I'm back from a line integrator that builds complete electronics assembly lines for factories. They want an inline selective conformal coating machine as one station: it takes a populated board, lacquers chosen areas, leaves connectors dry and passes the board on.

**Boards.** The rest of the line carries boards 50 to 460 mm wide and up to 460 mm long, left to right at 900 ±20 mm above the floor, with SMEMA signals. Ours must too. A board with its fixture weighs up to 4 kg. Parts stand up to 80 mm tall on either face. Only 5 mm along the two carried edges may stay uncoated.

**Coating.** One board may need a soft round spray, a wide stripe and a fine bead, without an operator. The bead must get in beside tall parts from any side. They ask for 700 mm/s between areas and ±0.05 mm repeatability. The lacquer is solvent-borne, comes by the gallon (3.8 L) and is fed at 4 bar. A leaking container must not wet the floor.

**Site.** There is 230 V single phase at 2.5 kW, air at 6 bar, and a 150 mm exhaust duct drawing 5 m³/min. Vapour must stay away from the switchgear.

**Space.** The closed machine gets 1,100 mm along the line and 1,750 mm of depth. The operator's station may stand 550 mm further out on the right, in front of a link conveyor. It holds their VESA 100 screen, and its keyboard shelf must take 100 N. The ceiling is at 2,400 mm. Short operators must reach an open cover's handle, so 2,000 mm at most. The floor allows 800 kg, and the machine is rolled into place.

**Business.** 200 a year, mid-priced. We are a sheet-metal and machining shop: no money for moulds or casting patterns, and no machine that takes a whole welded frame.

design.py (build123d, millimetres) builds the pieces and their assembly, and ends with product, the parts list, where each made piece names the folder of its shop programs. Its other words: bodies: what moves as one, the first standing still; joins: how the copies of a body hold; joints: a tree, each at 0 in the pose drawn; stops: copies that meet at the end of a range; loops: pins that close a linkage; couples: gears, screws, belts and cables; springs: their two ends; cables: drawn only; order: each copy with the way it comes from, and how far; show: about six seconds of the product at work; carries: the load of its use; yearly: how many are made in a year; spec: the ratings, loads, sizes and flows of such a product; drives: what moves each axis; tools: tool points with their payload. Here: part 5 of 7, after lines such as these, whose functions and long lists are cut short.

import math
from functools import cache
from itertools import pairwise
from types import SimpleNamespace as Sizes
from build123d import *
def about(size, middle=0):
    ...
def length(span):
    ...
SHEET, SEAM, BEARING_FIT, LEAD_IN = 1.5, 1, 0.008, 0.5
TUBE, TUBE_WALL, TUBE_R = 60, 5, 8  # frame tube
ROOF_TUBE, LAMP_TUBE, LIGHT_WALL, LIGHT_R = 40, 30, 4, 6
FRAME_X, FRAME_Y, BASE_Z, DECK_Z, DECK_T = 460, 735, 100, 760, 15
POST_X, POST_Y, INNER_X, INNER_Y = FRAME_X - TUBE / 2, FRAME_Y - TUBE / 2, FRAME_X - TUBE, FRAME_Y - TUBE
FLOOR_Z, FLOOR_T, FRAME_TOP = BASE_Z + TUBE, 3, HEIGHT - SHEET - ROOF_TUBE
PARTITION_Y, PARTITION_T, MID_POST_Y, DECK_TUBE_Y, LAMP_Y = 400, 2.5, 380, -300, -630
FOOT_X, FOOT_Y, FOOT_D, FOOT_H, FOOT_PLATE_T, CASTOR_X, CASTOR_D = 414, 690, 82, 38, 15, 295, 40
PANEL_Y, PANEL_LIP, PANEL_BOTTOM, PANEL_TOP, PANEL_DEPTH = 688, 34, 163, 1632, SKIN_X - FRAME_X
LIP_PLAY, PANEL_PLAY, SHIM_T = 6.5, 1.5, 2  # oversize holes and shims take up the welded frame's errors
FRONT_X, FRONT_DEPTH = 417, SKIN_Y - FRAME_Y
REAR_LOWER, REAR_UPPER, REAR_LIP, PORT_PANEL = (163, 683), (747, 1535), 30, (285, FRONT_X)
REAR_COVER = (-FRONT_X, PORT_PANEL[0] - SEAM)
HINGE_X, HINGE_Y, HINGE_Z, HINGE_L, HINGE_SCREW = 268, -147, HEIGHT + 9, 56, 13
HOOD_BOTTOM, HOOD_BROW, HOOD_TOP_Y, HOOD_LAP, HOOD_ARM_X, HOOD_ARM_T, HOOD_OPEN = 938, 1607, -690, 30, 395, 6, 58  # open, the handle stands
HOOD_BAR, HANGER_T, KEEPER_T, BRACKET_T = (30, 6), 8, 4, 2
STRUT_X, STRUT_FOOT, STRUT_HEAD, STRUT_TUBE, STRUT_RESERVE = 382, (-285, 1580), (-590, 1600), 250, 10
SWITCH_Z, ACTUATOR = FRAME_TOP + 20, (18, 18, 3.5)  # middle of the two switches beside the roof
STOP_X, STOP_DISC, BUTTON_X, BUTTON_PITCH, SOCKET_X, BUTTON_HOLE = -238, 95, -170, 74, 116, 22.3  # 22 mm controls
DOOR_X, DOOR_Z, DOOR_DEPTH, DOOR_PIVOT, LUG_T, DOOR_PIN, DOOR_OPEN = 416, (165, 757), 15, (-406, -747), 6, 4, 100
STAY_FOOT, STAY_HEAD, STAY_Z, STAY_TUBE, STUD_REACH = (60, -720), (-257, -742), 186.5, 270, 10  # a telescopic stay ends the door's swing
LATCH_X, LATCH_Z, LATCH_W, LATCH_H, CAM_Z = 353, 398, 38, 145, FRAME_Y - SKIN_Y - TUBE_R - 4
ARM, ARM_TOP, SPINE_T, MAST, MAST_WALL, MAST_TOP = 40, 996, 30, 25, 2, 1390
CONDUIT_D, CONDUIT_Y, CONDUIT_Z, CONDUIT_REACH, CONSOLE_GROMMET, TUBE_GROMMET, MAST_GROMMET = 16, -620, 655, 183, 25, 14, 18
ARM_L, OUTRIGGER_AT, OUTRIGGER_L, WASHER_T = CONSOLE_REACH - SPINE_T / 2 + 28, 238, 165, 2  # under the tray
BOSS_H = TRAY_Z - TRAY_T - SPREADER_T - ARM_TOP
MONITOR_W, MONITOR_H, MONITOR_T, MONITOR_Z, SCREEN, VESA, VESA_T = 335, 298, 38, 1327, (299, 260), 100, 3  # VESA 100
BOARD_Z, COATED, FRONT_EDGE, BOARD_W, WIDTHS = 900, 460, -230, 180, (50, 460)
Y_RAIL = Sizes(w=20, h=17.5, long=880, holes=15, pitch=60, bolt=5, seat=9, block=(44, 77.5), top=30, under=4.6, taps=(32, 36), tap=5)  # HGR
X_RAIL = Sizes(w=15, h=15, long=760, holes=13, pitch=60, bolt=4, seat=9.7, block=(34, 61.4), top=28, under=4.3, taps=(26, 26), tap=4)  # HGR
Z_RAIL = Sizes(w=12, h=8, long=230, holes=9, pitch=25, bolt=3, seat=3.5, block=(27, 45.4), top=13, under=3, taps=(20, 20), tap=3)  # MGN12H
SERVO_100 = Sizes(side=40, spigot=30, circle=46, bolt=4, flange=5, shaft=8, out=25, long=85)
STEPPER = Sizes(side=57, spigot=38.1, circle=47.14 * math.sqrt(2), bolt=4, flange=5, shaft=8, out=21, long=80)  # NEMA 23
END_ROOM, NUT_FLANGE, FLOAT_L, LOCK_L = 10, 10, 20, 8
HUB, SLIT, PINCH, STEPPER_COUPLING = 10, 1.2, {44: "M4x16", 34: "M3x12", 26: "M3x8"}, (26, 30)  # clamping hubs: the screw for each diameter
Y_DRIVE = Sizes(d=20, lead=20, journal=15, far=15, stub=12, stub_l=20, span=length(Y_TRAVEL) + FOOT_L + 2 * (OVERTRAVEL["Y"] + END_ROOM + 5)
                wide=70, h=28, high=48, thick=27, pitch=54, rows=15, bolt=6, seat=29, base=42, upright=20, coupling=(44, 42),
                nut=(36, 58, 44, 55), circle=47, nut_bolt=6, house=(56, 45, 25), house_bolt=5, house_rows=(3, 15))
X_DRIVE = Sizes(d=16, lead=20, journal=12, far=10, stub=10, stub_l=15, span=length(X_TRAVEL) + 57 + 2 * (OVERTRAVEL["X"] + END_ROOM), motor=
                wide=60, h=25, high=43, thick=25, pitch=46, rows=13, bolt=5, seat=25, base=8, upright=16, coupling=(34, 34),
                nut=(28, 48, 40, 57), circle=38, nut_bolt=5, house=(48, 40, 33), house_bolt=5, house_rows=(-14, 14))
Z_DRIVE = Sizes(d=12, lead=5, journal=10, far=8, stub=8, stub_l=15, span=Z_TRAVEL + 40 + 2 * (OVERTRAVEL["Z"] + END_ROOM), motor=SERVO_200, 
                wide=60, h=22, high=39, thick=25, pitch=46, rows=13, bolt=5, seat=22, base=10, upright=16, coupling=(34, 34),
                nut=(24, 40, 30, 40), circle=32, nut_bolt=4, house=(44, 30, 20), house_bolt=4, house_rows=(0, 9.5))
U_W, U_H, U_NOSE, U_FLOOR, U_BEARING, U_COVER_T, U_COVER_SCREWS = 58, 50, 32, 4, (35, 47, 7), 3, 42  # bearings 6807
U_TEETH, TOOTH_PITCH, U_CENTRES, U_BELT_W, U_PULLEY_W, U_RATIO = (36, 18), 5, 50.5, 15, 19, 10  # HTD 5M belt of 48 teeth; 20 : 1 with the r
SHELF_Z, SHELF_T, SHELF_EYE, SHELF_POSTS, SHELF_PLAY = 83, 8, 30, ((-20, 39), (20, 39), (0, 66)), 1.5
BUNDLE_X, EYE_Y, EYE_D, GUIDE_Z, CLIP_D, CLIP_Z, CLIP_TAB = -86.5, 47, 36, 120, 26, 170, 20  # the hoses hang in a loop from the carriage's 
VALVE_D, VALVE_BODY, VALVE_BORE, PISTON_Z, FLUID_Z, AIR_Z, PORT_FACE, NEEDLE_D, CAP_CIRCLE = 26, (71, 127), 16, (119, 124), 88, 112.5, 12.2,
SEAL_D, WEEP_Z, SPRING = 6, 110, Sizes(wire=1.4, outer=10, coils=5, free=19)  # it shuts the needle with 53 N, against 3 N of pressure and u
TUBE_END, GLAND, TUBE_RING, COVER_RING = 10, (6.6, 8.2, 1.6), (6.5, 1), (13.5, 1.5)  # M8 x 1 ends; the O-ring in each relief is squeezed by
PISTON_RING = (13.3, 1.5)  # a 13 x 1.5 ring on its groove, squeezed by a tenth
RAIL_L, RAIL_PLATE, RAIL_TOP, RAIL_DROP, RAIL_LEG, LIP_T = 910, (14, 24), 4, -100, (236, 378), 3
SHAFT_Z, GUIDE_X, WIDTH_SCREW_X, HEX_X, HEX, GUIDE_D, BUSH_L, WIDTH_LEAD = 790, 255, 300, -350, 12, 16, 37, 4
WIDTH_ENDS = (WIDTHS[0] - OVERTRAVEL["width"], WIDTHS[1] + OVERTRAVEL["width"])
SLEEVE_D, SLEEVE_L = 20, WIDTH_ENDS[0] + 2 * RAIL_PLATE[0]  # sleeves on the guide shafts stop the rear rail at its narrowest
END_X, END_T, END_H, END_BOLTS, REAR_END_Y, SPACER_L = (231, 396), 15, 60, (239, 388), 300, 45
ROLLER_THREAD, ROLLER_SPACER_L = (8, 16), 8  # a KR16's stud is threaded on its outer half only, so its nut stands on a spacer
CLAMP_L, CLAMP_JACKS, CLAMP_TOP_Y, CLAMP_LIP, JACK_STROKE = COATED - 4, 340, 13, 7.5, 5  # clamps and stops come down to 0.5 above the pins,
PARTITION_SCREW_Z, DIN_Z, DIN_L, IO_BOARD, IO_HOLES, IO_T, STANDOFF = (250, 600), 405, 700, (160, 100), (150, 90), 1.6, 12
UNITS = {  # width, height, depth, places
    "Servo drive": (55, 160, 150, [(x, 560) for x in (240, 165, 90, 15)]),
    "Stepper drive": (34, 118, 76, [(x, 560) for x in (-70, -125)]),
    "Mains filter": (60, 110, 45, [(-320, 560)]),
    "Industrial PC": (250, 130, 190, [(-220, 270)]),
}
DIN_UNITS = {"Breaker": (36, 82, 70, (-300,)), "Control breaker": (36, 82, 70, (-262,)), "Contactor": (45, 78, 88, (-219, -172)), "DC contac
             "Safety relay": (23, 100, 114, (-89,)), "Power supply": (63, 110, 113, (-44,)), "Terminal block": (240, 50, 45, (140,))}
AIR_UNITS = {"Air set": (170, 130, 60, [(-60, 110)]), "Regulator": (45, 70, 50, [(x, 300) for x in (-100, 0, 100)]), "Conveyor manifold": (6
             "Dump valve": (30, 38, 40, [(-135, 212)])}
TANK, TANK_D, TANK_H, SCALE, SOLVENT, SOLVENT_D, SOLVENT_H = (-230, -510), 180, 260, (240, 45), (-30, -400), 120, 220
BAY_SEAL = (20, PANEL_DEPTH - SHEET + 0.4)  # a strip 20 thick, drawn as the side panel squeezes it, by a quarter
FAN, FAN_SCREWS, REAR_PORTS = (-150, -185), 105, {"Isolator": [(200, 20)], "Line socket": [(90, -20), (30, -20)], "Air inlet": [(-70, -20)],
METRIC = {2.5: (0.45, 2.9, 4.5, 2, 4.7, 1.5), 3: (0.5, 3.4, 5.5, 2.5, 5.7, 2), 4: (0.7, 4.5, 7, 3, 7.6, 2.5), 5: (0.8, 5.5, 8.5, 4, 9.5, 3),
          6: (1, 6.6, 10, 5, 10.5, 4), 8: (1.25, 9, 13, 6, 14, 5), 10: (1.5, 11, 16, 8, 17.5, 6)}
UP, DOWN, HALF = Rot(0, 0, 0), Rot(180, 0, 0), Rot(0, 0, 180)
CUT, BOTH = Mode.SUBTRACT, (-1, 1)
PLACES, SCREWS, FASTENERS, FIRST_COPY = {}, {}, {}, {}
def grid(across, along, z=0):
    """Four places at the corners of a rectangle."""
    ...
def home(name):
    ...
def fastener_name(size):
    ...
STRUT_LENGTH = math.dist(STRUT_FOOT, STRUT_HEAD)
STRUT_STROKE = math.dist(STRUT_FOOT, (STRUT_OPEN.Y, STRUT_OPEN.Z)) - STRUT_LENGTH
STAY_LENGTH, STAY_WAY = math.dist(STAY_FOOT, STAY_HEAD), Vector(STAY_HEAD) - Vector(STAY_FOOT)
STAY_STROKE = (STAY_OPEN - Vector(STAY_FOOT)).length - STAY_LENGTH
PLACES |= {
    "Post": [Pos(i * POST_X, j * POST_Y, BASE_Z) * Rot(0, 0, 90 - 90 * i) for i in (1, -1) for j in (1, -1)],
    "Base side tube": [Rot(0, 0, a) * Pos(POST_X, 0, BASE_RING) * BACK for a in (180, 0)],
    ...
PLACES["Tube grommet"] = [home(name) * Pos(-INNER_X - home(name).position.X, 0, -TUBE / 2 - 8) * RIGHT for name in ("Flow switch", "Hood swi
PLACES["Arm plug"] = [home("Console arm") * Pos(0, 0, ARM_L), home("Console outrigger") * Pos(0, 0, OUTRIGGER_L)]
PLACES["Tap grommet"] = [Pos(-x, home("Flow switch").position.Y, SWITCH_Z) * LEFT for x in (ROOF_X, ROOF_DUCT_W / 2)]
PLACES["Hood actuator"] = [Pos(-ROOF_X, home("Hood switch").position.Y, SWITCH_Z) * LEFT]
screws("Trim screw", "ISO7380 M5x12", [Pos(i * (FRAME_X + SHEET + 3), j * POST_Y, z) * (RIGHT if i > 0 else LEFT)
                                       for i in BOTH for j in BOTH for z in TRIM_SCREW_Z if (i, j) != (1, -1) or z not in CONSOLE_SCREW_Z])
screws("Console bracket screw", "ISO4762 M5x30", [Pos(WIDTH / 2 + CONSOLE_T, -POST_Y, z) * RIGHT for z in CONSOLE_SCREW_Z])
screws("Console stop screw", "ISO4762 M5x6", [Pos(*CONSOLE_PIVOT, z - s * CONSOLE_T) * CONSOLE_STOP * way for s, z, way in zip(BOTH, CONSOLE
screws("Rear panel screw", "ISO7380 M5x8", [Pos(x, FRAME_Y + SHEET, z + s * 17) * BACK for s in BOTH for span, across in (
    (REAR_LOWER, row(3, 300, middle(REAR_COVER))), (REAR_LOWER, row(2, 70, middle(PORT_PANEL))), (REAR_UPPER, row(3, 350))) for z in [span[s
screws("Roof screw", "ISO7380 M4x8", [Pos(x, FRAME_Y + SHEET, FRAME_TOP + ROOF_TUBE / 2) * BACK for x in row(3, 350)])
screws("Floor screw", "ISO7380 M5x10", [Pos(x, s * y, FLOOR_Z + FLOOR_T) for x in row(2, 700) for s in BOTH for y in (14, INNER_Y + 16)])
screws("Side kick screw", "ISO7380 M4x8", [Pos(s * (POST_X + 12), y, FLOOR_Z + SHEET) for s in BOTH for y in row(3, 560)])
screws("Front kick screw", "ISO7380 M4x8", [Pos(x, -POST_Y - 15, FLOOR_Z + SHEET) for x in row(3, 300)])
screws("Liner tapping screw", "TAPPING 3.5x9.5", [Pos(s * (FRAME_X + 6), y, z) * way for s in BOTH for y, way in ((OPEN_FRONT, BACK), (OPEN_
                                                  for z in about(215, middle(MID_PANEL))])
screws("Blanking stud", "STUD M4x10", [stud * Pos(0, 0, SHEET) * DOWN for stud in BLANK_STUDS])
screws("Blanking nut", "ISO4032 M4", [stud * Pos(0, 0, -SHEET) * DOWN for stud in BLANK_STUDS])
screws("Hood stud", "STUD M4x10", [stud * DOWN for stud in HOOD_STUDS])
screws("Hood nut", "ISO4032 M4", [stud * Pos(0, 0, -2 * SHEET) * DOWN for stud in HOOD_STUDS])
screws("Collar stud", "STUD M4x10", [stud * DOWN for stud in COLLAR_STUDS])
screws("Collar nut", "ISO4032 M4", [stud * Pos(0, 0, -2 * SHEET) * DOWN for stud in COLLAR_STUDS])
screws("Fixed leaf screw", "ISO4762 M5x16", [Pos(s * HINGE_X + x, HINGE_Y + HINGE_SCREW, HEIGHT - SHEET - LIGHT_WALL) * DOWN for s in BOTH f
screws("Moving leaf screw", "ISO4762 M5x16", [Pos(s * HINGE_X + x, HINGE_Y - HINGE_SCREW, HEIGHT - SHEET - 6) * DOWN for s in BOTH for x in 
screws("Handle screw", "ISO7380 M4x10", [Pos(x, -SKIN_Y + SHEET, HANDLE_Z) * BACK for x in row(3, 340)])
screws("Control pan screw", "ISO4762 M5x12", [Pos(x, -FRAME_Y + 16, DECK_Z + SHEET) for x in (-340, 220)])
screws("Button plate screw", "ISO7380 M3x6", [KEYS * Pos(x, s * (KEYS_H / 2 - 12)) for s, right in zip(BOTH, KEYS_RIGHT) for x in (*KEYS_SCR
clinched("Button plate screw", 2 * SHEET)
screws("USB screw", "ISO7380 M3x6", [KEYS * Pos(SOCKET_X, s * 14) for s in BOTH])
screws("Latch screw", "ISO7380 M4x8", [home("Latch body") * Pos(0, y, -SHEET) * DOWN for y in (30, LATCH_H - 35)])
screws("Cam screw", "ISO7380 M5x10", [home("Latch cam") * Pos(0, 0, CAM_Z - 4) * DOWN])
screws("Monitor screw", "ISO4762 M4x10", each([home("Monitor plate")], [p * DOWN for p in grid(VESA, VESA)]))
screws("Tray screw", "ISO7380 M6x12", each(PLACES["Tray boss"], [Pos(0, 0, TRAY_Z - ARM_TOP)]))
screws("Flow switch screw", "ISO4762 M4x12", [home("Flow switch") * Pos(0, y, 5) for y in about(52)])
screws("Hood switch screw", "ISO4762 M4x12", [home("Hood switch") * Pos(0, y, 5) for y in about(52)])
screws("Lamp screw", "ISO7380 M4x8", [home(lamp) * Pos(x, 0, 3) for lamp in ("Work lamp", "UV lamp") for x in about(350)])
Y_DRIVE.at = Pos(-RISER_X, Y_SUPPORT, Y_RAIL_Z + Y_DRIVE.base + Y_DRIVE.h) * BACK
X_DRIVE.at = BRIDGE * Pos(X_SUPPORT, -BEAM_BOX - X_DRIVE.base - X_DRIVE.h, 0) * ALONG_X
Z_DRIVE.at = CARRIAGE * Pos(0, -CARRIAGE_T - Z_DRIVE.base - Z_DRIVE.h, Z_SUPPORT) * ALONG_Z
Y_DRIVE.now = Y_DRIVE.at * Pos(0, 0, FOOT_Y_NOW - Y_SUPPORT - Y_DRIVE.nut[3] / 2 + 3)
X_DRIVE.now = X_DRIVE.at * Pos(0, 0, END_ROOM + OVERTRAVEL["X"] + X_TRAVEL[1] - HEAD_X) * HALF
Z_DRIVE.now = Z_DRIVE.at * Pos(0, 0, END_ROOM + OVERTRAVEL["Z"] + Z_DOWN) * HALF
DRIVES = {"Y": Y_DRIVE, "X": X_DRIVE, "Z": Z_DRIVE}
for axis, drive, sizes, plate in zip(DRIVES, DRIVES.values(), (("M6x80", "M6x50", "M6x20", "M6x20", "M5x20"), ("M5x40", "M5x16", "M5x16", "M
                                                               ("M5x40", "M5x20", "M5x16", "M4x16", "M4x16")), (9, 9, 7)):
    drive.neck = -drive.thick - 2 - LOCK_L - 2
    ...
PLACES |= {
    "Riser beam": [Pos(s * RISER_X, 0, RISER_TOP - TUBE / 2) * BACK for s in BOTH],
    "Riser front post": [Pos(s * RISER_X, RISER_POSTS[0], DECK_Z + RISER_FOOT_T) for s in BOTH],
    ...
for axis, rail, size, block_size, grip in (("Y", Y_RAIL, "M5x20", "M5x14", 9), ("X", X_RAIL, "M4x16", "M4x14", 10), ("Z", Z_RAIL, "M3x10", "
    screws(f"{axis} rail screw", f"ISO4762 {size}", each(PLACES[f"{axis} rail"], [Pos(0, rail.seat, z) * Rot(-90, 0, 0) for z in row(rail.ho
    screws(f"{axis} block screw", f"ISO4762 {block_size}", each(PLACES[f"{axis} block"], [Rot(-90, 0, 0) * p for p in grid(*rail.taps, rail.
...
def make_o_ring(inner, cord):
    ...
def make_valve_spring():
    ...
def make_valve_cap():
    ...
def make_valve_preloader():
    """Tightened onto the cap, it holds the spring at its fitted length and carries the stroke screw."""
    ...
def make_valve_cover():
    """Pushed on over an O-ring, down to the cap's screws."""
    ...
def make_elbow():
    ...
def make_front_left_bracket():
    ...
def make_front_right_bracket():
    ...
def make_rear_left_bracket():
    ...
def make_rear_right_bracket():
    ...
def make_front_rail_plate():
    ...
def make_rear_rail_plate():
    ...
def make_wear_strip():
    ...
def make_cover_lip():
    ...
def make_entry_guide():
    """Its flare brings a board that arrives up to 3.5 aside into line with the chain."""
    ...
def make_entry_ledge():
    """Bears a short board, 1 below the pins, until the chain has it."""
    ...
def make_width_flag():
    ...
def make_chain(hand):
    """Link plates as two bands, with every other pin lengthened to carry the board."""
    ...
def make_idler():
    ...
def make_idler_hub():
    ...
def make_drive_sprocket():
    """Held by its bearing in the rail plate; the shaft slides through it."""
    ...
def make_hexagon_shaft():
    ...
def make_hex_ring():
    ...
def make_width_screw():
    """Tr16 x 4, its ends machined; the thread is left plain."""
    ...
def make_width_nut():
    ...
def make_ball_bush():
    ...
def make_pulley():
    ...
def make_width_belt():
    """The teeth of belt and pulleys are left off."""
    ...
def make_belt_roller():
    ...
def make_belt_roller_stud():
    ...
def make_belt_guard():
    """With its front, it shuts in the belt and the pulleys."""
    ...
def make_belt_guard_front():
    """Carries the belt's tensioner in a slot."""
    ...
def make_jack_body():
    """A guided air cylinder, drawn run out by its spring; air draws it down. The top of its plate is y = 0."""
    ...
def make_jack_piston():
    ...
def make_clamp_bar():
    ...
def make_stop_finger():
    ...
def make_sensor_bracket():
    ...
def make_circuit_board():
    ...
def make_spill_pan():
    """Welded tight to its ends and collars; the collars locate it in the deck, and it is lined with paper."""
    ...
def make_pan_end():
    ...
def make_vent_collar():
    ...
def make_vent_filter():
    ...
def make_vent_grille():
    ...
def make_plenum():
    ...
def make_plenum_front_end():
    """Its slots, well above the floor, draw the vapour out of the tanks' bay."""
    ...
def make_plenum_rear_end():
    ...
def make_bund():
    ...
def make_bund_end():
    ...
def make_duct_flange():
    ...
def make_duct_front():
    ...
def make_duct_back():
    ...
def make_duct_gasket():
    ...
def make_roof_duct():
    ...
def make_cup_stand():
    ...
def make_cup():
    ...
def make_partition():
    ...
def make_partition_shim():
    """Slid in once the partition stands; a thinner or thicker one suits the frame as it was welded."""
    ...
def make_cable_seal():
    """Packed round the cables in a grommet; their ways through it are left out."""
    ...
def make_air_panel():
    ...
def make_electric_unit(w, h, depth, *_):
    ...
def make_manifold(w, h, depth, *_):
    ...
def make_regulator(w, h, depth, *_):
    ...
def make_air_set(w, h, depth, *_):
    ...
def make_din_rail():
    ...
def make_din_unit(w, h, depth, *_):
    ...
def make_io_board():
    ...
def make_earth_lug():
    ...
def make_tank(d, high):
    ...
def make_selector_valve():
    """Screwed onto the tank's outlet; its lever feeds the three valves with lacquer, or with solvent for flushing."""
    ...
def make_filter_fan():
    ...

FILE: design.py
def make_panel_port(head, high, passage=0):
    """An isolator, socket, inlet or gland on a 22 mm neck."""
    with BuildPart() as part:
        turned([(0, -24), (22, -24), (22, 0), (head, 0), (head, 5), (0.7 * head, 6), (0.7 * head, high, 2), (0, high)])
        if passage:
            bore(passage, (-24, high))
    return part.part


def make_rear_lower_panel():
    """Comes off over the electrics once its fan is unplugged."""
    with BuildPart() as part:
        tray(length(REAR_LOWER), length(REAR_COVER), FRONT_DEPTH, (REAR_LIP, REAR_LIP))
        with BuildSketch(Plane.XY.offset(FRONT_DEPTH - SHEET)) as vents, Locations(FAN, (-FAN[0], -FAN[1])), GridLocations(11, 1, 8, 1):
            SlotOverall(90, 6, rotation=90)
        extrude(vents.sketch, SHEET, mode=CUT)
        clear(part, "Rear lower panel", "Rear panel screw", play=PANEL_PLAY)
        clear(part, "Rear lower panel", "Fan screw")
        earth_hole(part, "Rear lower panel")
    return part.part


def make_port_panel():
    """Stays on, with the isolator and all that is plugged in from outside."""
    with BuildPart() as part:
        tray(length(REAR_LOWER), length(PORT_PANEL), FRONT_DEPTH, (REAR_LIP, REAR_LIP))
        bore(BUTTON_HOLE, (0, SHEET), [place * DOWN for place in seen("Port panel", "Port nut")])
        clear(part, "Port panel", "Rear panel screw", play=PANEL_PLAY)
        earth_hole(part, "Port panel")
    return part.part

def copies(name, piece):
    return [place * piece for place in PLACES[name]]


def fasteners(size):
    return [place * make_fastener(size) for place in FASTENERS[size]]


if __name__ == "__main__":
    assembly = Compound(children=[
        *copies("Post", make_post()),  # Post
        *copies("Base side tube", make_base_side_tube()),  # Base side tube
        *copies("Deck side tube", make_deck_side_tube()),  # Deck side tube
        home("Left top tube") * make_left_top_tube(),  # Left top tube-1
        home("Right top tube") * make_right_top_tube(),  # Right top tube-1
        home("Base front tube") * make_base_front_tube(),  # Base front tube-1
        home("Base rear tube") * make_base_rear_tube(),  # Base rear tube-1
        home("Base cross tube") * make_base_cross_tube(),  # Base cross tube-1
        *copies("Deck cross tube", make_deck_cross_tube()),  # Deck cross tube
        home("Deck rear tube") * make_deck_rear_tube(),  # Deck rear tube-1
        home("Top rear tube") * make_top_rear_tube(),  # Top rear tube-1
        *copies("Mid post", make_mid_post()),  # Mid post
        home("Hinge tube") * make_hinge_tube(),  # Hinge tube-1
        home("Roof rear tube") * make_roof_rear_tube(),  # Roof rear tube-1
        home("Lamp tube") * make_lamp_tube(),  # Lamp tube-1
        home("Deck") * make_deck(),  # Deck-1
        *copies("Foot plate", make_foot_plate()),  # Foot plate
        *copies("Levelling foot", make_levelling_foot()),  # Levelling foot
        *copies("Castor", make_castor()),  # Castor
        *copies("Door lug", make_door_lug()),  # Door lug
        *copies("Door pin", make_door_pin()),  # Door pin
        home("Latch keeper") * make_latch_keeper(),  # Latch keeper-1
        *copies("Strut hanger", make_strut_hanger()),  # Strut hanger
        home("Front floor") * make_front_floor(),  # Front floor-1
        home("Rear floor") * make_rear_floor(),  # Rear floor-1
        *copies("Side kick strip", make_side_kick_strip()),  # Side kick strip
        home("Front kick strip") * make_front_kick_strip(),  # Front kick strip-1
        home("Left lower panel") * make_left_lower_panel(),  # Left lower panel-1
        home("Right lower panel") * make_right_lower_panel(),  # Right lower panel-1
        *copies("Upper panel", make_upper_panel()),  # Upper panel
        *copies("Front mid panel", make_front_mid_panel()),  # Front mid panel
        *copies("Rear mid panel", make_rear_mid_panel()),  # Rear mid panel
        *copies("Blanking plate", make_blanking_plate()),  # Blanking plate
        *copies("Tunnel liner", make_tunnel_liner()),  # Tunnel liner
        *copies("Corner trim", make_corner_trim()),  # Corner trim
        *copies("Mirrored corner trim", make_mirrored_corner_trim()),  # Mirrored corner trim
        *copies("Trim cap", make_trim_cap()),  # Trim cap
        *copies("Trim strip", make_trim_strip()),  # Trim strip
        home("Console strip") * make_console_strip(),  # Console strip-1
        home("Rear lower panel") * make_rear_lower_panel(),  # Rear lower panel-1
        home("Port panel") * make_port_panel(),  # Port panel-1
        home("Rear upper panel") * make_rear_upper_panel(),  # Rear upper panel-1
        home("Roof") * make_roof(),  # Roof-1
        home("Collar") * make_collar(),  # Collar-1
        home("Collar flange") * make_collar_flange(),  # Collar flange-1
        home("Light tower") * make_light_tower(),  # Light tower-1
        home("Tower lens") * make_tower_lens(),  # Tower lens-1
        home("Tower nut") * make_lock_nut(22, 27, 5),  # Tower nut-1
        *copies("Hinge fixed leaf", make_hinge_fixed_leaf()),  # Hinge fixed leaf
        *copies("Hinge moving leaf", make_hinge_moving_leaf()),  # Hinge moving leaf
        home("Hood top") * make_hood_top(),  # Hood top-1
        home("Hood front") * make_hood_front(),  # Hood front-1
        *copies("Hood arm", make_hood_arm()),  # Hood arm
        home("Hood bar") * make_hood_bar(),  # Hood bar-1
        home("Hood pane") * make_hood_pane(),  # Hood pane-1
        home("Pane tape") * make_pane_tape(),  # Pane tape-1
        home("Hood handle") * make_hood_handle(),  # Hood handle-1
        *copies("Hood bumper", make_ring(10, 0, -3)),  # Hood bumper
        *copies("Gas spring tube", make_strut_tube(STRUT_TUBE, STRUT_STROKE)),  # Gas spring tube
        *copies("Gas spring rod", make_strut_rod(STRUT_TUBE, STRUT_STROKE, STRUT_LENGTH)),  # Gas spring rod
        *copies("Gas spring foot stud", make_strut_stud(INNER_X - HANGER_T - STRUT_X)),  # Gas spring foot stud
        *copies("Gas spring head stud", make_strut_stud(HOOD_ARM_X - HOOD_ARM_T / 2 - STRUT_X)),  # Gas spring head stud
        home("Control fascia") * make_control_fascia(),  # Control fascia-1
        home("Control pan") * make_control_pan(),  # Control pan-1
        home("Left cheek") * make_left_cheek(),  # Left cheek-1
        home("Right cheek") * make_right_cheek(),  # Right cheek-1
        home("Button plate") * make_button_plate(),  # Button plate-1
        home("Stop button") * make_stop_button(),  # Stop button-1
        home("Stop disc") * make_ring(STOP_DISC, BUTTON_HOLE, 1),  # Stop disc-1
        home("Start button") * make_push_button(),  # Start button-1
        *copies("Push button", make_push_button()),  # Push button
        home("USB socket") * make_usb_socket(),  # USB socket-1
        home("Door") * make_door(),  # Door-1
        *copies("Door bumper", make_ring(12, 0, -6)),  # Door bumper
        home("Stay lug") * make_stay_lug(),  # Stay lug-1
        home("Door stay tube") * make_strut_tube(STAY_TUBE, STAY_STROKE),  # Door stay tube-1
        home("Door stay rod") * make_strut_rod(STAY_TUBE, STAY_STROKE, STAY_LENGTH),  # Door stay rod-1
        home("Door stay foot stud") * make_strut_stud(STAY_Z - FLOOR_Z - SHEET),  # Door stay foot stud-1
        home("Door stay head stud") * make_strut_stud(STUD_REACH),  # Door stay head stud-1
        home("Latch body") * make_latch_body(),  # Latch body-1
        home("Latch spindle") * make_latch_spindle(),  # Latch spindle-1
        home("Latch cam") * make_latch_cam(),  # Latch cam-1
        home("Console bracket") * make_console_bracket(),  # Console bracket-1
        home("Console grommet") * make_grommet(SHEET, CONSOLE_GROMMET),  # Console grommet-1
        home("Arm grommet") * make_grommet(LIGHT_WALL, CONSOLE_GROMMET),  # Arm grommet-1
        home("Console spine") * make_console_spine(),  # Console spine-1
        *copies("Console pin", make_console_pin()),  # Console pin
        *copies("Console spring", make_ring(20, 10.2, WASHER_T)),  # Console spring
        *copies("Console washer", make_ring(20, 10.5, WASHER_T)),  # Console washer
        *copies("Console spacer", make_ring(10, 5.5, PANEL_DEPTH - SHEET - 3)),  # Console spacer
        home("Console arm") * make_console_arm(),  # Console arm-1
        home("Console outrigger") * make_console_outrigger(),  # Console outrigger-1
        home("Console mast") * make_console_mast(),  # Console mast-1
        home("Mast grommet") * make_grommet(LIGHT_WALL + 2, MAST_GROMMET),  # Mast grommet-1
        home("Mast bush") * make_tube_plug(MAST, MAST_WALL, MAST_WALL + 1, 16),  # Mast bush-1
        home("Monitor plate") * make_monitor_plate(),  # Monitor plate-1
        home("Monitor") * make_monitor(),  # Monitor-1
        home("Monitor screen") * make_pad(*SCREEN, 1),  # Monitor screen-1
        home("Keyboard tray") * make_keyboard_tray(),  # Keyboard tray-1
        home("Tray spreader") * make_tray_spreader(),  # Tray spreader-1
        *copies("Tray boss", make_ring(16, 6, BOSS_H)),  # Tray boss
        home("Keyboard") * make_keyboard(),  # Keyboard-1
        home("Mouse pad") * make_pad(84, 110, 2, 5),  # Mouse pad-1
        home("Mouse") * make_mouse(),  # Mouse-1
        home("Flow switch") * make_roof_switch(),  # Flow switch-1
        home("Hood switch") * make_roof_switch(),  # Hood switch-1
        home("Work lamp") * make_lamp(),  # Work lamp-1
        home("UV lamp") * make_lamp(),  # UV lamp-1
        *copies("Tube grommet", make_grommet(TUBE_WALL, TUBE_GROMMET)),  # Tube grommet
        *copies("Arm plug", make_tube_plug(ARM, LIGHT_WALL, LIGHT_R)),  # Arm plug
        *copies("Tap grommet", make_grommet(SHEET, TUBE_GROMMET)),  # Tap grommet
        home("Hood actuator") * make_pad(*ACTUATOR, 2),  # Hood actuator-1
        home("Y motor bracket") * make_y_motor_bracket(),  # Y motor bracket-1
        home("Y fixed support") * make_fixed_support(Y_DRIVE),  # Y fixed support-1
        home("Y fixed bearings") * make_fixed_bearings(Y_DRIVE),  # Y fixed bearings-1
        home("Y ball screw") * make_ball_screw(Y_DRIVE),  # Y ball screw-1
        home("Y lock nut") * make_lock_nut(Y_DRIVE.journal, Y_DRIVE.journal + 7, LOCK_L),  # Y lock nut-1
        home("Y coupling") * make_drive_coupling(Y_DRIVE),  # Y coupling-1
        home("Y motor") * make_motor(Y_DRIVE.motor),  # Y motor-1
        home("Y motor rotor") * make_rotor(Y_DRIVE.motor),  # Y motor rotor-1
        home("Y pedestal") * make_y_pedestal(),  # Y pedestal-1
        home("Y floating support") * make_floating_support(Y_DRIVE),  # Y floating support-1
        home("Y floating bearing") * make_floating_bearing(Y_DRIVE),  # Y floating bearing-1
        home("Y ball nut") * make_ball_nut(Y_DRIVE),  # Y ball nut-1
        home("Y nut housing") * make_y_nut_housing(),  # Y nut housing-1
        home("X motor bracket") * make_x_motor_bracket(),  # X motor bracket-1
        home("X fixed support") * make_fixed_support(X_DRIVE),  # X fixed support-1
        home("X fixed bearings") * make_fixed_bearings(X_DRIVE),  # X fixed bearings-1
        home("X ball screw") * make_ball_screw(X_DRIVE),  # X ball screw-1
        home("X lock nut") * make_lock_nut(X_DRIVE.journal, X_DRIVE.journal + 7, LOCK_L),  # X lock nut-1
        home("X coupling") * make_drive_coupling(X_DRIVE),  # X coupling-1
        home("X motor") * make_motor(X_DRIVE.motor),  # X motor-1
        home("X motor rotor") * make_rotor(X_DRIVE.motor),  # X motor rotor-1
        home("X pedestal") * make_x_pedestal(),  # X pedestal-1
        home("X floating support") * make_floating_support(X_DRIVE),  # X floating support-1
        home("X floating bearing") * make_floating_bearing(X_DRIVE),  # X floating bearing-1
        home("X ball nut") * make_ball_nut(X_DRIVE),  # X ball nut-1
        home("X nut housing") * make_x_nut_housing(),  # X nut housing-1
        home("Z motor bracket") * make_z_motor_bracket(),  # Z motor bracket-1
        home("Z fixed support") * make_fixed_support(Z_DRIVE),  # Z fixed support-1
        home("Z fixed bearings") * make_fixed_bearings(Z_DRIVE),  # Z fixed bearings-1
        home("Z ball screw") * make_ball_screw(Z_DRIVE),  # Z ball screw-1
        home("Z lock nut") * make_lock_nut(Z_DRIVE.journal, Z_DRIVE.journal + 7, LOCK_L),  # Z lock nut-1
        home("Z coupling") * make_drive_coupling(Z_DRIVE),  # Z coupling-1
        home("Z motor") * make_motor(Z_DRIVE.motor),  # Z motor-1
        home("Z motor rotor") * make_rotor(Z_DRIVE.motor),  # Z motor rotor-1
        home("Z pedestal") * make_z_pedestal(),  # Z pedestal-1
        home("Z floating support") * make_floating_support(Z_DRIVE),  # Z floating support-1
        home("Z floating bearing") * make_floating_bearing(Z_DRIVE),  # Z floating bearing-1
        home("Z ball nut") * make_ball_nut(Z_DRIVE),  # Z ball nut-1
        home("Z nut housing") * make_z_nut_housing(),  # Z nut housing-1
        *copies("Riser beam", make_riser_beam()),  # Riser beam
        *copies("Riser front post", make_riser_front_post()),  # Riser front post
        *copies("Riser middle post", make_riser_middle_post()),  # Riser middle post
        *copies("Riser rear post", make_riser_rear_post()),  # Riser rear post
        *copies("Riser front foot", make_riser_front_foot()),  # Riser front foot
        *copies("Riser rear foot", make_riser_rear_foot()),  # Riser rear foot
        home("Left rail pad") * make_left_rail_pad(),  # Left rail pad-1
        home("Right rail pad") * make_right_rail_pad(),  # Right rail pad-1
        *copies("Y rail", make_rail(Y_RAIL)),  # Y rail
        *copies("Y block", make_block(Y_RAIL)),  # Y block
        *copies("Y rail cover", make_y_rail_cover()),  # Y rail cover
        *copies("Y buffer", make_y_buffer()),  # Y buffer
        home("Left bridge foot") * make_left_bridge_foot(),  # Left bridge foot-1
        home("Right bridge foot") * make_right_bridge_foot(),  # Right bridge foot-1
        home("Bridge beam") * make_bridge_beam(),  # Bridge beam-1
        *copies("X rail", make_rail(X_RAIL)),  # X rail
        *copies("X block", make_block(X_RAIL)),  # X block
        *copies("X buffer", make_ring(27, 19, END_ROOM)),  # X buffer
        home("Carriage") * make_carriage(),  # Carriage-1
        *copies("Z rail bar", make_z_rail_bar()),  # Z rail bar
        *copies("Z rail", make_rail(Z_RAIL)),  # Z rail
        *copies("Z block", make_block(Z_RAIL)),  # Z block
        *copies("Z buffer", make_ring(24, 17, END_ROOM)),  # Z buffer
        home("Z slide") * make_z_slide(),  # Z slide-1
        *copies("Y switch", make_switch()),  # Y switch
        *copies("X switch", make_switch()),  # X switch
        *copies("Z switch", make_switch()),  # Z switch
        home("U switch") * make_switch(),  # U switch-1
        home("Y flag") * make_y_flag(),  # Y flag-1
        home("X flag") * make_x_flag(),  # X flag-1
        home("Z flag") * make_z_flag(),  # Z flag-1
        home("Chain tray") * make_chain_tray(),  # Chain tray-1
        *copies("Drag chain end", make_chain_end()),  # Drag chain end
        home("Hose guide") * make_hose_guide(),  # Hose guide-1
        home("Hose clip") * make_hose_clip(),  # Hose clip-1
        home("Eye grommet") * make_grommet(BRACKET_T, EYE_D),  # Eye grommet-1
        home("Y chain driver") * make_y_chain_driver(),  # Y chain driver-1
        home("X chain driver") * make_x_chain_driver(),  # X chain driver-1
        home("Head manifold") * make_manifold(44, 140, 50),  # Head manifold-1
        home("U housing") * make_u_housing(),  # U housing-1
        *copies("U bearing outer ring", make_ring(U_BEARING[1], U_BEARING[0] + 5.1, U_BEARING[2])),  # U bearing outer ring
        *copies("U bearing inner ring", make_ring(U_BEARING[0] + 5, U_BEARING[0], U_BEARING[2])),  # U bearing inner ring
        home("U spacer") * make_u_spacer(),  # U spacer-1
        home("U bearing cover") * make_u_bearing_cover(),  # U bearing cover-1
        home("U shaft") * make_u_shaft(),  # U shaft-1
        home("U lock nut") * make_u_lock_nut(),  # U lock nut-1
        home("U pulley") * make_u_pulley(),  # U pulley-1
        home("U pinion") * make_u_pinion(),  # U pinion-1
        home("U belt") * make_u_belt(),  # U belt-1
        *copies("Shelf post", make_ring(14, 5.5, SHELF_Z - U_H)),  # Shelf post

        home("Reducer shelf") * make_reducer_shelf(),  # Reducer shelf-1
        home("U reducer") * make_u_reducer(),  # U reducer-1
        home("U reducer output") * make_u_reducer_output(),  # U reducer output-1
        home("U reducer input") * make_u_reducer_input(),  # U reducer input-1
        home("U motor") * make_motor(SERVO_100),  # U motor-1
        home("U motor rotor") * make_rotor(SERVO_100),  # U motor rotor-1
        home("Head cover") * make_head_cover(),  # Head cover-1
        home("Head plate") * make_head_plate(),  # Head plate-1
        home("Head column") * make_head_column(),  # Head column-1
        *copies("Lift body", make_lift_body()),  # Lift body
        *copies("Lift table", make_lift_table()),  # Lift table
        *copies("Tilt body", make_tilt_body()),  # Tilt body
        *copies("Tilt table", make_tilt_table()),  # Tilt table
        *copies("Valve saddle", make_valve_saddle()),  # Valve saddle
        *copies("Valve clamp", make_valve_clamp()),  # Valve clamp
        *copies("Valve body", make_valve_body()),  # Valve body
        *copies("Valve tube", make_valve_tube()),  # Valve tube
        *copies("Valve nozzle", make_valve_nozzle()),  # Valve nozzle
        *copies("Cap nut", make_cap_nut()),  # Cap nut
        home("Luer nozzle") * make_luer_nozzle(),  # Luer nozzle-1
        home("Luer needle") * make_luer_needle(),  # Luer needle-1
        home("Tip nut") * make_tip_nut(),  # Tip nut-1
        *copies("Valve needle", make_valve_needle()),  # Valve needle
        *copies("Valve piston", make_valve_piston()),  # Valve piston
        *copies("Valve cap", make_valve_cap()),  # Valve cap
        *copies("Valve preloader", make_valve_preloader()),  # Valve preloader
        *copies("Valve cover", make_valve_cover()),  # Valve cover
        home("Cone air cap") * make_cone_air_cap(),  # Cone air cap-1
        home("Fan air cap") * make_fan_air_cap(),  # Fan air cap-1
        *copies("Needle seal", make_ring(SEAL_D + 0.2, NEEDLE_D - 0.2, 3)),  # Needle seal
        *copies("Tube ring", make_o_ring(*TUBE_RING)),  # Tube ring
        *copies("Cover ring", make_o_ring(*COVER_RING)),  # Cover ring
        *copies("Piston ring", make_o_ring(*PISTON_RING)),  # Piston ring
        *copies("Damping pad", make_ring(6, 0, 3)),  # Damping pad
        *copies("Valve spring", make_valve_spring()),  # Valve spring
        *copies("Valve elbow", make_elbow()),  # Valve elbow
        *copies("Air cap elbow", make_elbow()),  # Air cap elbow
        home("Front left bracket") * make_front_left_bracket(),  # Front left bracket-1
        home("Front right bracket") * make_front_right_bracket(),  # Front right bracket-1
        home("Rear left bracket") * make_rear_left_bracket(),  # Rear left bracket-1
        home("Rear right bracket") * make_rear_right_bracket(),  # Rear right bracket-1
        home("Front rail plate") * make_front_rail_plate(),  # Front rail plate-1
        home("Rear rail plate") * make_rear_rail_plate(),  # Rear rail plate-1
        *copies("Wear strip", make_wear_strip()),  # Wear strip
        *copies("Cover lip", make_cover_lip()),  # Cover lip
        *copies("Entry guide", make_entry_guide()),  # Entry guide
        *copies("Entry ledge", make_entry_ledge()),  # Entry ledge
        home("Front chain") * make_chain(1),  # Front chain-1
        home("Rear chain") * make_chain(-1),  # Rear chain-1
        *copies("Idler", make_idler()),  # Idler
        *copies("Idler hub", make_idler_hub()),  # Idler hub
        *copies("Drive sprocket", make_drive_sprocket()),  # Drive sprocket
        *copies("Sprocket bearing outer ring", make_ring(32, 23.9, 7)),  # Sprocket bearing outer ring
        *copies("Sprocket bearing inner ring", make_ring(23.8, 20, 7)),  # Sprocket bearing inner ring
        home("Hexagon shaft") * make_hexagon_shaft(),  # Hexagon shaft-1
        home("Shaft bearing outer ring") * make_ring(28, 18.1, 8),  # Shaft bearing outer ring-1
        home("Shaft bearing inner ring") * make_hex_ring(),  # Shaft bearing inner ring-1
        *copies("Guide shaft", make_ring(GUIDE_D, 0, REAR_END_Y - FRONT_END_Y + 19)),  # Guide shaft
        *copies("Ball bush", make_ball_bush()),  # Ball bush
        *copies("Width buffer", make_ring(26, GUIDE_D + 1, REAR_END_Y - FRONT_EDGE - WIDTH_ENDS[1] - RAIL_PLATE[1] - BUSH_L)),  # Width buffer
        *copies("Width sleeve", make_ring(SLEEVE_D, GUIDE_D + 0.1, SLEEVE_L)),  # Width sleeve
        *copies("Width screw", make_width_screw()),  # Width screw
        *copies("Width nut", make_width_nut()),  # Width nut
        *copies("Width switch", make_switch()),  # Width switch
        home("Width flag") * make_width_flag(),  # Width flag-1
        *copies("Screw bearing outer ring", make_ring(28, 17.2, 8)),  # Screw bearing outer ring
        *copies("Screw bearing inner ring", make_ring(17.1, 12, 8)),  # Screw bearing inner ring
        *copies("Pulley", make_pulley()),  # Pulley
        home("Width belt") * make_width_belt(),  # Width belt-1
        home("Belt roller") * make_belt_roller(),  # Belt roller-1
        home("Belt roller stud") * make_belt_roller_stud(),  # Belt roller stud-1
        home("Roller spacer") * make_ring(12, 6.4, ROLLER_SPACER_L),  # Roller spacer-1
        home("Belt guard") * make_belt_guard(),  # Belt guard-1
        home("Belt guard front") * make_belt_guard_front(),  # Belt guard front-1
        *copies("Stepper", make_motor(STEPPER)),  # Stepper
        *copies("Stepper rotor", make_rotor(STEPPER)),  # Stepper rotor
        *copies("Stepper spacer", make_ring(10, 4.5, SPACER_L)),  # Stepper spacer
        home("Conveyor coupling") * make_coupling(*STEPPER_COUPLING, STEPPER.shaft, HEX, 14, True),  # Conveyor coupling-1
        home("Width coupling") * make_coupling(*STEPPER_COUPLING, STEPPER.shaft, 12, 14),  # Width coupling-1
        *copies("Clamp cylinder", make_jack_body()),  # Clamp cylinder
        *copies("Clamp piston", make_jack_piston()),  # Clamp piston
        *copies("Clamp bar", make_clamp_bar()),  # Clamp bar
        *copies("Stop cylinder", make_jack_body()),  # Stop cylinder
        *copies("Stop piston", make_jack_piston()),  # Stop piston
        *copies("Stop finger", make_stop_finger()),  # Stop finger
        *copies("Sensor bracket", make_sensor_bracket()),  # Sensor bracket
        *copies("Board sensor", make_switch()),  # Board sensor
        home("Circuit board") * make_circuit_board(),  # Circuit board-1
        home("Spill pan") * make_spill_pan(),  # Spill pan-1
        *copies("Pan end", make_pan_end()),  # Pan end
        *copies("Vent collar", make_vent_collar()),  # Vent collar
        *copies("Vent filter", make_vent_filter()),  # Vent filter
        *copies("Vent grille", make_vent_grille()),  # Vent grille
        home("Plenum") * make_plenum(),  # Plenum-1
        home("Plenum front end") * make_plenum_front_end(),  # Plenum front end-1
        home("Plenum rear end") * make_plenum_rear_end(),  # Plenum rear end-1
        *copies("Duct flange", make_duct_flange()),  # Duct flange
        home("Duct front") * make_duct_front(),  # Duct front-1
        home("Duct back") * make_duct_back(),  # Duct back-1
        home("Duct gasket") * make_duct_gasket(),  # Duct gasket-1
        home("Roof duct") * make_roof_duct(),  # Roof duct-1
        home("Cup stand") * make_cup_stand(),  # Cup stand-1
        *copies("Cup", make_cup()),  # Cup
        *copies("Deck grommet", make_grommet(DECK_T)),  # Deck grommet
        home("Partition") * make_partition(),  # Partition-1
        home("Partition grommet") * make_grommet(PARTITION_T),  # Partition grommet-1
        *copies("Partition shim", make_partition_shim()),  # Partition shim
        *copies("Bay seal", make_pad(BAY_SEAL[0], DECK_Z - DECK_T - PANEL_BOTTOM - 4, BAY_SEAL[1])),  # Bay seal
        *copies("Cable seal", make_cable_seal()),  # Cable seal
        home("Bund") * make_bund(),  # Bund-1
        *copies("Bund end", make_bund_end()),  # Bund end
        *copies("Servo drive", make_electric_unit(*UNITS["Servo drive"])),  # Servo drive
        *copies("Stepper drive", make_electric_unit(*UNITS["Stepper drive"])),  # Stepper drive
        home("Mains filter") * make_electric_unit(*UNITS["Mains filter"]),  # Mains filter-1
        home("Industrial PC") * make_electric_unit(*UNITS["Industrial PC"]),  # Industrial PC-1
        home("DIN rail") * make_din_rail(),  # DIN rail-1
        home("Breaker") * make_din_unit(*DIN_UNITS["Breaker"]),  # Breaker-1
        home("Control breaker") * make_din_unit(*DIN_UNITS["Control breaker"]),  # Control breaker-1
        *copies("Contactor", make_din_unit(*DIN_UNITS["Contactor"])),  # Contactor
        home("DC contactor") * make_din_unit(*DIN_UNITS["DC contactor"]),  # DC contactor-1
        home("Safety relay") * make_din_unit(*DIN_UNITS["Safety relay"]),  # Safety relay-1
        home("Power supply") * make_din_unit(*DIN_UNITS["Power supply"]),  # Power supply-1
        home("Terminal block") * make_din_unit(*DIN_UNITS["Terminal block"]),  # Terminal block-1
        home("IO board") * make_io_board(),  # IO board-1
        *copies("IO standoff", make_ring(4.2, 3, STANDOFF)),  # IO standoff
        home("Air panel") * make_air_panel(),  # Air panel-1
        home("Air set") * make_air_set(*AIR_UNITS["Air set"]),  # Air set-1
        *copies("Regulator", make_regulator(*AIR_UNITS["Regulator"])),  # Regulator
        home("Conveyor manifold") * make_manifold(*AIR_UNITS["Conveyor manifold"]),  # Conveyor manifold-1
        home("Dump valve") * make_manifold(*AIR_UNITS["Dump valve"]),  # Dump valve-1
        home("Scale") * make_pad(SCALE[0], SCALE[0], SCALE[1], 10),  # Scale-1
        home("Lacquer tank") * make_tank(TANK_D, TANK_H),  # Lacquer tank-1
        home("Selector valve") * make_selector_valve(),  # Selector valve-1
        home("Solvent tank") * make_tank(SOLVENT_D, SOLVENT_H),  # Solvent tank-1
        home("Filter fan") * make_filter_fan(),  # Filter fan-1
        home("Isolator") * make_panel_port(60, 32),  # Isolator-1
        *copies("Line socket", make_panel_port(30, 14)),  # Line socket
        home("Air inlet") * make_panel_port(28, 20, 10),  # Air inlet-1
        home("Mains gland") * make_panel_port(28, 24, 10),  # Mains gland-1
        *copies("Button nut", make_lock_nut(22, 27, 5)),  # Button nut
        *copies("Port nut", make_lock_nut(22, 27, 5)),  # Port nut
        *copies("Earth lug", make_earth_lug()),  # Earth lug
        *copies("Frame lug", make_earth_lug()),  # Frame lug
        *fasteners("CLINCH M3"),  # Clinch nut M3
        *fasteners("CLINCH M4"),  # Clinch nut M4
        *fasteners("CLINCH M5"),  # Clinch nut M5
        *fasteners("ISO2338 4x10"),  # Dowel 4x10
        *fasteners("ISO2338 8x16"),  # Dowel 8x16
        *fasteners("ISO4026 M4x6"),  # Set screw M4x6
        *fasteners("ISO4026 M4x10"),  # Set screw M4x10
        *fasteners("ISO4026 M4x30"),  # Set screw M4x30
        *fasteners("ISO4026 M8x16"),  # Set screw M8x16
        *fasteners("ISO4032 M4"),  # Nut M4
        *fasteners("ISO4032 M6"),  # Nut M6
        *fasteners("ISO4035 M4"),  # Thin nut M4
        *fasteners("ISO4762 M2.5x10"),  # Cap screw M2.5x10
        *fasteners("ISO4762 M3x8"),  # Cap screw M3x8
        *fasteners("ISO4762 M3x10"),  # Cap screw M3x10
        *fasteners("ISO4762 M3x12"),  # Cap screw M3x12
        *fasteners("ISO4762 M3x16"),  # Cap screw M3x16
        *fasteners("ISO4762 M3x20"),  # Cap screw M3x20
        *fasteners("ISO4762 M4x6"),  # Cap screw M4x6
        *fasteners("ISO4762 M4x8"),  # Cap screw M4x8
        *fasteners("ISO4762 M4x10"),  # Cap screw M4x10
        *fasteners("ISO4762 M4x12"),  # Cap screw M4x12
        *fasteners("ISO4762 M4x14"),  # Cap screw M4x14
        *fasteners("ISO4762 M4x16"),  # Cap screw M4x16
        *fasteners("ISO4762 M4x25"),  # Cap screw M4x25
        *fasteners("ISO4762 M4x60"),  # Cap screw M4x60
        *fasteners("ISO4762 M5x6"),  # Cap screw M5x6
        *fasteners("ISO4762 M5x12"),  # Cap screw M5x12
        *fasteners("ISO4762 M5x14"),  # Cap screw M5x14
        *fasteners("ISO4762 M5x16"),  # Cap screw M5x16
        *fasteners("ISO4762 M5x20"),  # Cap screw M5x20
        *fasteners("ISO4762 M5x25"),  # Cap screw M5x25
        *fasteners("ISO4762 M5x30"),  # Cap screw M5x30
        *fasteners("ISO4762 M5x40"),  # Cap screw M5x40
        *fasteners("ISO4762 M5x50"),  # Cap screw M5x50
        *fasteners("ISO4762 M6x16"),  # Cap screw M6x16
        *fasteners("ISO4762 M6x20"),  # Cap screw M6x20
        *fasteners("ISO4762 M6x50"),  # Cap screw M6x50
        *fasteners("ISO4762 M6x70"),  # Cap screw M6x70
        *fasteners("ISO4762 M6x80"),  # Cap screw M6x80
        *fasteners("ISO4762 M10x25"),  # Cap screw M10x25
        *fasteners("ISO7380 M3x6"),  # Button screw M3x6
        *fasteners("ISO7380 M3x8"),  # Button screw M3x8
        *fasteners("ISO7380 M4x6"),  # Button screw M4x6
        *fasteners("ISO7380 M4x8"),  # Button screw M4x8
        *fasteners("ISO7380 M4x10"),  # Button screw M4x10
        *fasteners("ISO7380 M4x12"),  # Button screw M4x12
        *fasteners("ISO7380 M4x16"),  # Button screw M4x16
        *fasteners("ISO7380 M5x8"),  # Button screw M5x8
        *fasteners("ISO7380 M5x10"),  # Button screw M5x10
        *fasteners("ISO7380 M5x12"),  # Button screw M5x12
        *fasteners("ISO7380 M6x12"),  # Button screw M6x12
        *fasteners("ISO7380 M6x30"),  # Button screw M6x30
        *fasteners("STUD M4x10"),  # Clinch stud M4x10
        *fasteners("TAPPING 3.5x9.5"),  # Tapping screw 3.5x9.5
    ])


# ---- The product
def every(*names):
    return [f"{fastener_name(SCREWS[name]) if name in SCREWS else name}-{FIRST_COPY.get(name, 1) + k}" for name in names for k in range(len(PLACES[name]))]


def share(index, parts, *names):
    """The copies that fall to one of several like units."""
    return [copy for name in names for size in [len(PLACES[name]) // parts] for copy in every(name)[index * size:(index + 1) * size]]


COPIES = {copy: (name, place) for name, places in PLACES.items() for copy, place in zip(every(name), places)}


def place_of(copy):
    return COPIES[copy][1]


def point(place, *offset):
    return [round(v, 3) + 0 for v in (place * Pos(*offset or (0, 0, 0))).position]


def way_of(place, local=(0, 0, 1)):
    return [round(v, 5) + 0 for v in (place * Pos(*local)).position - place.position]


def made(material, finish, *names):
    return {name: {"folder": name.lower().replace(" ", "_"), "material": material, "finish": finish} for name in names}


def bought(what, finish=None, grams=None, material=None, **more):
    return {"bought": what, **{key: value for key, value in dict(finish=finish, grams=grams, material=material).items() if value}, **more}


def thread(d, places, span, male=False, pitch=None):
    return [{"male": male, "d": d, "pitch": pitch or METRIC[d][0], "from": point(p, 0, 0, span[0]), "to": point(p, 0, 0, span[1])} for p in places]


def pinch_threads(outer, places):
    return thread(int(PINCH[outer][1]), places, (-0.1 * outer - SLIT / 2, -0.4 * outer))


WHITE, BLACK, GRAPHITE, GREY, SLATE = "#f2f3f4 paint", "#17181a paint", "#2a2c30 paint", "#858a90 paint", "#55585e paint"
STEEL, SHEET_STEEL, STAINLESS, FREE_STAINLESS, ALUMINIUM, EXTRUDED = "mild steel S235", "steel DC01", "stainless steel 304", "stainless steel 303", "aluminium 6061-T6", "aluminium 6063-T6"
UPWARD, GAS_SPRING, JACK = Rot(-90, 0, 0), "gas spring 300 N, 135 stroke, 441 long", f"guided air cylinder, spring out, 10 bore, {JACK_STROKE} stroke"
DOOR_STAY, REDUCER_NAME = "telescopic door stay, 200 stroke, 518 long", f"planetary reducer {U_RATIO}:1, size 42, 5 arcmin"
PIECES = {
    **made(STEEL, BLACK, "Post", "Base side tube", "Deck side tube", "Left top tube", "Right top tube", "Base front tube", "Base rear tube", "Base cross tube", "Deck cross tube",
           "Deck rear tube", "Top rear tube", "Mid post", "Hinge tube", "Roof rear tube", "Lamp tube", "Foot plate", "Door lug", "Latch keeper", "Strut hanger"),
    **made(STEEL, "#dfe2e6 paint", "Deck", "Riser beam", "Riser front post", "Riser middle post", "Riser rear post", "Riser front foot", "Riser rear foot", "Left rail pad", "Right rail pad"),
    **made(STEEL, GREY, "Front floor", "Rear floor"),
    **made(STEEL, GRAPHITE, "Hood arm", "Hood bar", "Tray spreader"),
    **made(STEEL, WHITE, "Console bracket", "Console spine", "Console arm", "Console outrigger", "Console mast", "Monitor plate", "Stay lug"),
    **made(SHEET_STEEL, WHITE, "Left lower panel", "Right lower panel", "Upper panel", "Front mid panel", "Rear mid panel", "Blanking plate", "Rear lower panel", "Port panel",
           "Rear upper panel", "Roof", "Roof duct", "Hood top", "Door"),
    **made(SHEET_STEEL, GREY, "Side kick strip", "Front kick strip", "Air panel", "Chain tray"),
    **made(SHEET_STEEL, BLACK, "Tunnel liner", "Collar", "Collar flange", "Control fascia", "Control pan", "Left cheek", "Right cheek", "Button plate", "Head cover"),
    **made(SHEET_STEEL, GRAPHITE, "Hood front", "Keyboard tray"),
    **made(SHEET_STEEL, "zinc steel", "Y flag", "X flag", "Z flag", "Width flag", "Hose guide", "Y chain driver", "X chain driver"),
    **made("galvanised steel DX51D", "zinc steel", "Partition", "Partition shim"),
    **made(EXTRUDED, WHITE, "Corner trim", "Mirrored corner trim"),
    **made(EXTRUDED, GRAPHITE, "Hood handle"),
    **made(EXTRUDED, "aluminium", "Bridge beam"),
    **made("aluminium 5052-H32", WHITE, "Trim cap"),
    **made("aluminium 5052-H32", SLATE, "Trim strip", "Console strip"),

    **made("acrylic", "#101216 clear", "Hood pane"),
    **made(ALUMINIUM, "aluminium", *(f"{axis} {name}" for axis in DRIVES for name in ("motor bracket", "pedestal", "nut housing")), "Left bridge foot", "Right bridge foot", "Carriage",
           "Z rail bar", "Z slide", "U housing", "Reducer shelf", "Head plate", "Head column", "Valve saddle", "Valve clamp", "Front left bracket", "Front right bracket",
           "Rear left bracket", "Rear right bracket", "Front rail plate", "Rear rail plate"),
    **made(STAINLESS, "stainless steel", "Y rail cover", "U bearing cover", "Cover lip", "Clamp bar", "Stop finger", "Sensor bracket", "Belt guard", "Belt guard front", "Spill pan", "Plenum",
           "Duct flange", "Duct front", "Duct back", "Cup stand", "Hexagon shaft", "Valve spring", "Entry guide", "Entry ledge", "Pan end", "Vent collar", "Vent grille",
           "Plenum front end", "Plenum rear end", "Bund", "Bund end"),
    **made(FREE_STAINLESS, "stainless steel", "U spacer", "U shaft", "Valve body", "Valve tube", "Valve nozzle", "Valve cap", "Valve preloader", "Cone air cap", "Fan air cap",
           "Cap nut", "Luer nozzle", "Tip nut", "Cup"),
    **made("stainless steel 420", "stainless steel", "Valve needle"),
    **made("brass C360", "brass", "Valve piston"),
    **made("acetal (POM)", "black plastic", "Wear strip", "Valve cover"),
    **made("foam", "black rubber", "Duct gasket"),
    **made("FR4", "green plastic", "IO board"),
    **{fastener_name(size): bought(size, WHITE if size.startswith("STUD") else None) for size in FASTENERS},
    "Levelling foot": bought("levelling foot M16 with lock nut, 82 mm base", "black plastic", 480, "steel", threads=thread(16, [UP], (BASE_Z - FOOT_PLATE_T, BASE_Z + 25), True, 2)),
    "Castor": bought("low swivel stem castor M12, 40 mm, 60 high, 250 kg", "#3a3c40 paint", 400, "steel", threads=thread(12, [UP], (0, FOOT_PLATE_T - 1), True, 1.75)),
    "Door pin": bought("hinge screw M5 with 4 mm dog point", "zinc steel", 3, "steel", threads=thread(5, [UP], (0, -LUG_T), True)),
    "Light tower": bought("folding LED tower light 24 V 3 W with buzzer", "#e4e6e8 plastic", 300, "PC", threads=thread(22, [UP], (0, -14), True, 1.5)),
    "Tower lens": bought("folding LED tower light 24 V 3 W with buzzer", "#3ce86a plastic", 60, "PC"),
    **dict.fromkeys(("Tower nut", "Button nut", "Port nut"), bought("panel nut M22 x 1.5", "black plastic", 4, "PA6", threads=thread(22, [UP], (0, 5), pitch=1.5))),
    "Hinge fixed leaf": bought("rear-fixing zinc hinge 56 x 38", "black paint", 70, "zinc", threads=thread(5, [Pos(x, HINGE_SCREW) for x in about(HINGE_L - 20)], (-9, 2))),
    "Hinge moving leaf": bought("rear-fixing zinc hinge 56 x 38", "black paint", 50, "zinc", threads=thread(5, [Pos(x, -HINGE_SCREW) for x in about(HINGE_L - 20)], (-9, 2))),
    "Hood bumper": bought("FOOT 10x3"),
    "Door bumper": bought("FOOT 12x6"),
    "Gas spring tube": bought(GAS_SPRING, "black paint", 130, "steel"),
    "Gas spring rod": bought(GAS_SPRING, "chrome", 70, "steel"),
    **dict.fromkeys(("Gas spring foot stud", "Gas spring head stud"), bought(GAS_SPRING, "zinc steel", 10, "steel", threads=thread(6, [UP], (-10, -16), True))),
    "Door stay tube": bought(DOOR_STAY, "zinc steel", 140, "steel"),
    "Door stay rod": bought(DOOR_STAY, "chrome", 70, "steel"),
    **{f"Door stay {end} stud": bought(DOOR_STAY, "zinc steel", grams, "steel", threads=thread(6, [UP], (-reach, -reach - 6), True))
       for end, reach, grams in (("foot", STAY_Z - FLOOR_Z - SHEET, 24), ("head", STUD_REACH, 10))},
    "Stop button": bought("emergency stop button 22 mm, two NC contacts 24 V", "#e01b14 plastic", 90, "PA6", threads=thread(22, [UP], (0, -20), True, 1.5)),
    "Stop disc": bought("emergency stop legend disc", "#f0c010 plastic", 8, "PC"),
    "Start button": bought("lit push button 22 mm 24 V", "#4fd688 plastic", 40, "PA6", threads=thread(22, [UP], (0, -20), True, 1.5)),
    "Push button": bought("push button 22 mm 24 V", "chrome", 45, "stainless steel", threads=thread(22, [UP], (0, -20), True, 1.5)),
    "USB socket": bought("USB panel socket", "black plastic", 15, "PVC", threads=thread(3, [Pos(0, y) for y in about(28)], (0, -7))),
    "Latch body": bought("keyed cam latch with pull", GREY, 230, "zinc", threads=thread(4, [Pos(0, y) for y in (30, LATCH_H - 35)], (0, 9))),
    "Latch spindle": bought("keyed cam latch with pull", "blackened steel", 60, "steel", threads=thread(5, [UP], (CAM_Z - 3.8, CAM_Z + 8))),
    "Latch cam": bought("keyed cam latch with pull", "zinc steel", 22, "steel"),
    "Console pin": bought("shoulder screw ISO 7379 10 x 10, M8", "zinc steel", 22, "steel", threads=thread(8, [UP], (-8, -21), True)),
    "Console washer": bought("NYLON M10"),
    "Console spring": bought("pair of disc springs DIN 2093 B20", "blackened steel", 3, "steel"),
    "Console spacer": bought("spacer 10 x 5.5 x 12", "zinc steel", 5, "steel"),
    "Tray boss": bought(f"weld-on boss M6, 16 x {BOSS_H}", WHITE, 11, "steel", threads=thread(6, [UP], (0, BOSS_H))),
    "Arm plug": bought("ribbed plug for 40 mm square tube", "#e4e6e8 plastic", 8, "LDPE"),
    "Mast bush": bought("ribbed cable bush for 25 mm square tube", "#e4e6e8 plastic", 3, "LDPE"),
    "Monitor": bought("15 inch monitor 24 V 18 W, VESA 100", "#6f8fb0 plastic", 2300, "ABS", threads=thread(4, grid(VESA, VESA), (0, 10))),
    "Monitor screen": bought("15 inch monitor 24 V 18 W, VESA 100", "#0c0d10 plastic", 200, "glass"),
    "Keyboard": bought("compact wireless keyboard", "#f4f6f8 plastic", 280, "ABS"),
    "Mouse pad": bought("mouse pad", "#1c58c8 rubber", 20, "rubber"),
    "Mouse": bought("wireless mouse", "#303236 plastic", 50, "ABS"),
    "Flow switch": bought("exhaust flow switch 24 V", "#4a30d0 plastic", 60, "PA6"),
    "Hood switch": bought("RFID-coded safety switch 24 V, two channels, 8 mm range", "#70747a plastic", 70, "PA6"),
    "Hood actuator": bought("self-adhesive RFID tag for the safety switch", "#70747a plastic", 2, "PA6"),
    "Work lamp": bought("sealed white LED bar 24 V 8 W", "#e8eaee plastic", 220, "aluminium"),
    "UV lamp": bought("sealed UV LED bar 24 V 8 W", "#5a48b0 plastic", 220, "aluminium"),
    **dict.fromkeys(("Deck grommet", "Partition grommet"), bought("cable grommet 70 mm", "black rubber", 25, "rubber NBR")),
    **dict.fromkeys(("Console grommet", "Arm grommet"), bought("cable grommet 25 mm", "#e4e6e8 rubber", 2, "rubber NBR")),
    **dict.fromkeys(("Tube grommet", "Tap grommet"), bought("cable grommet 14 mm", "black rubber", 1, "rubber NBR")),
    "Mast grommet": bought("cable grommet 18 mm", "black rubber", 1, "rubber NBR"),
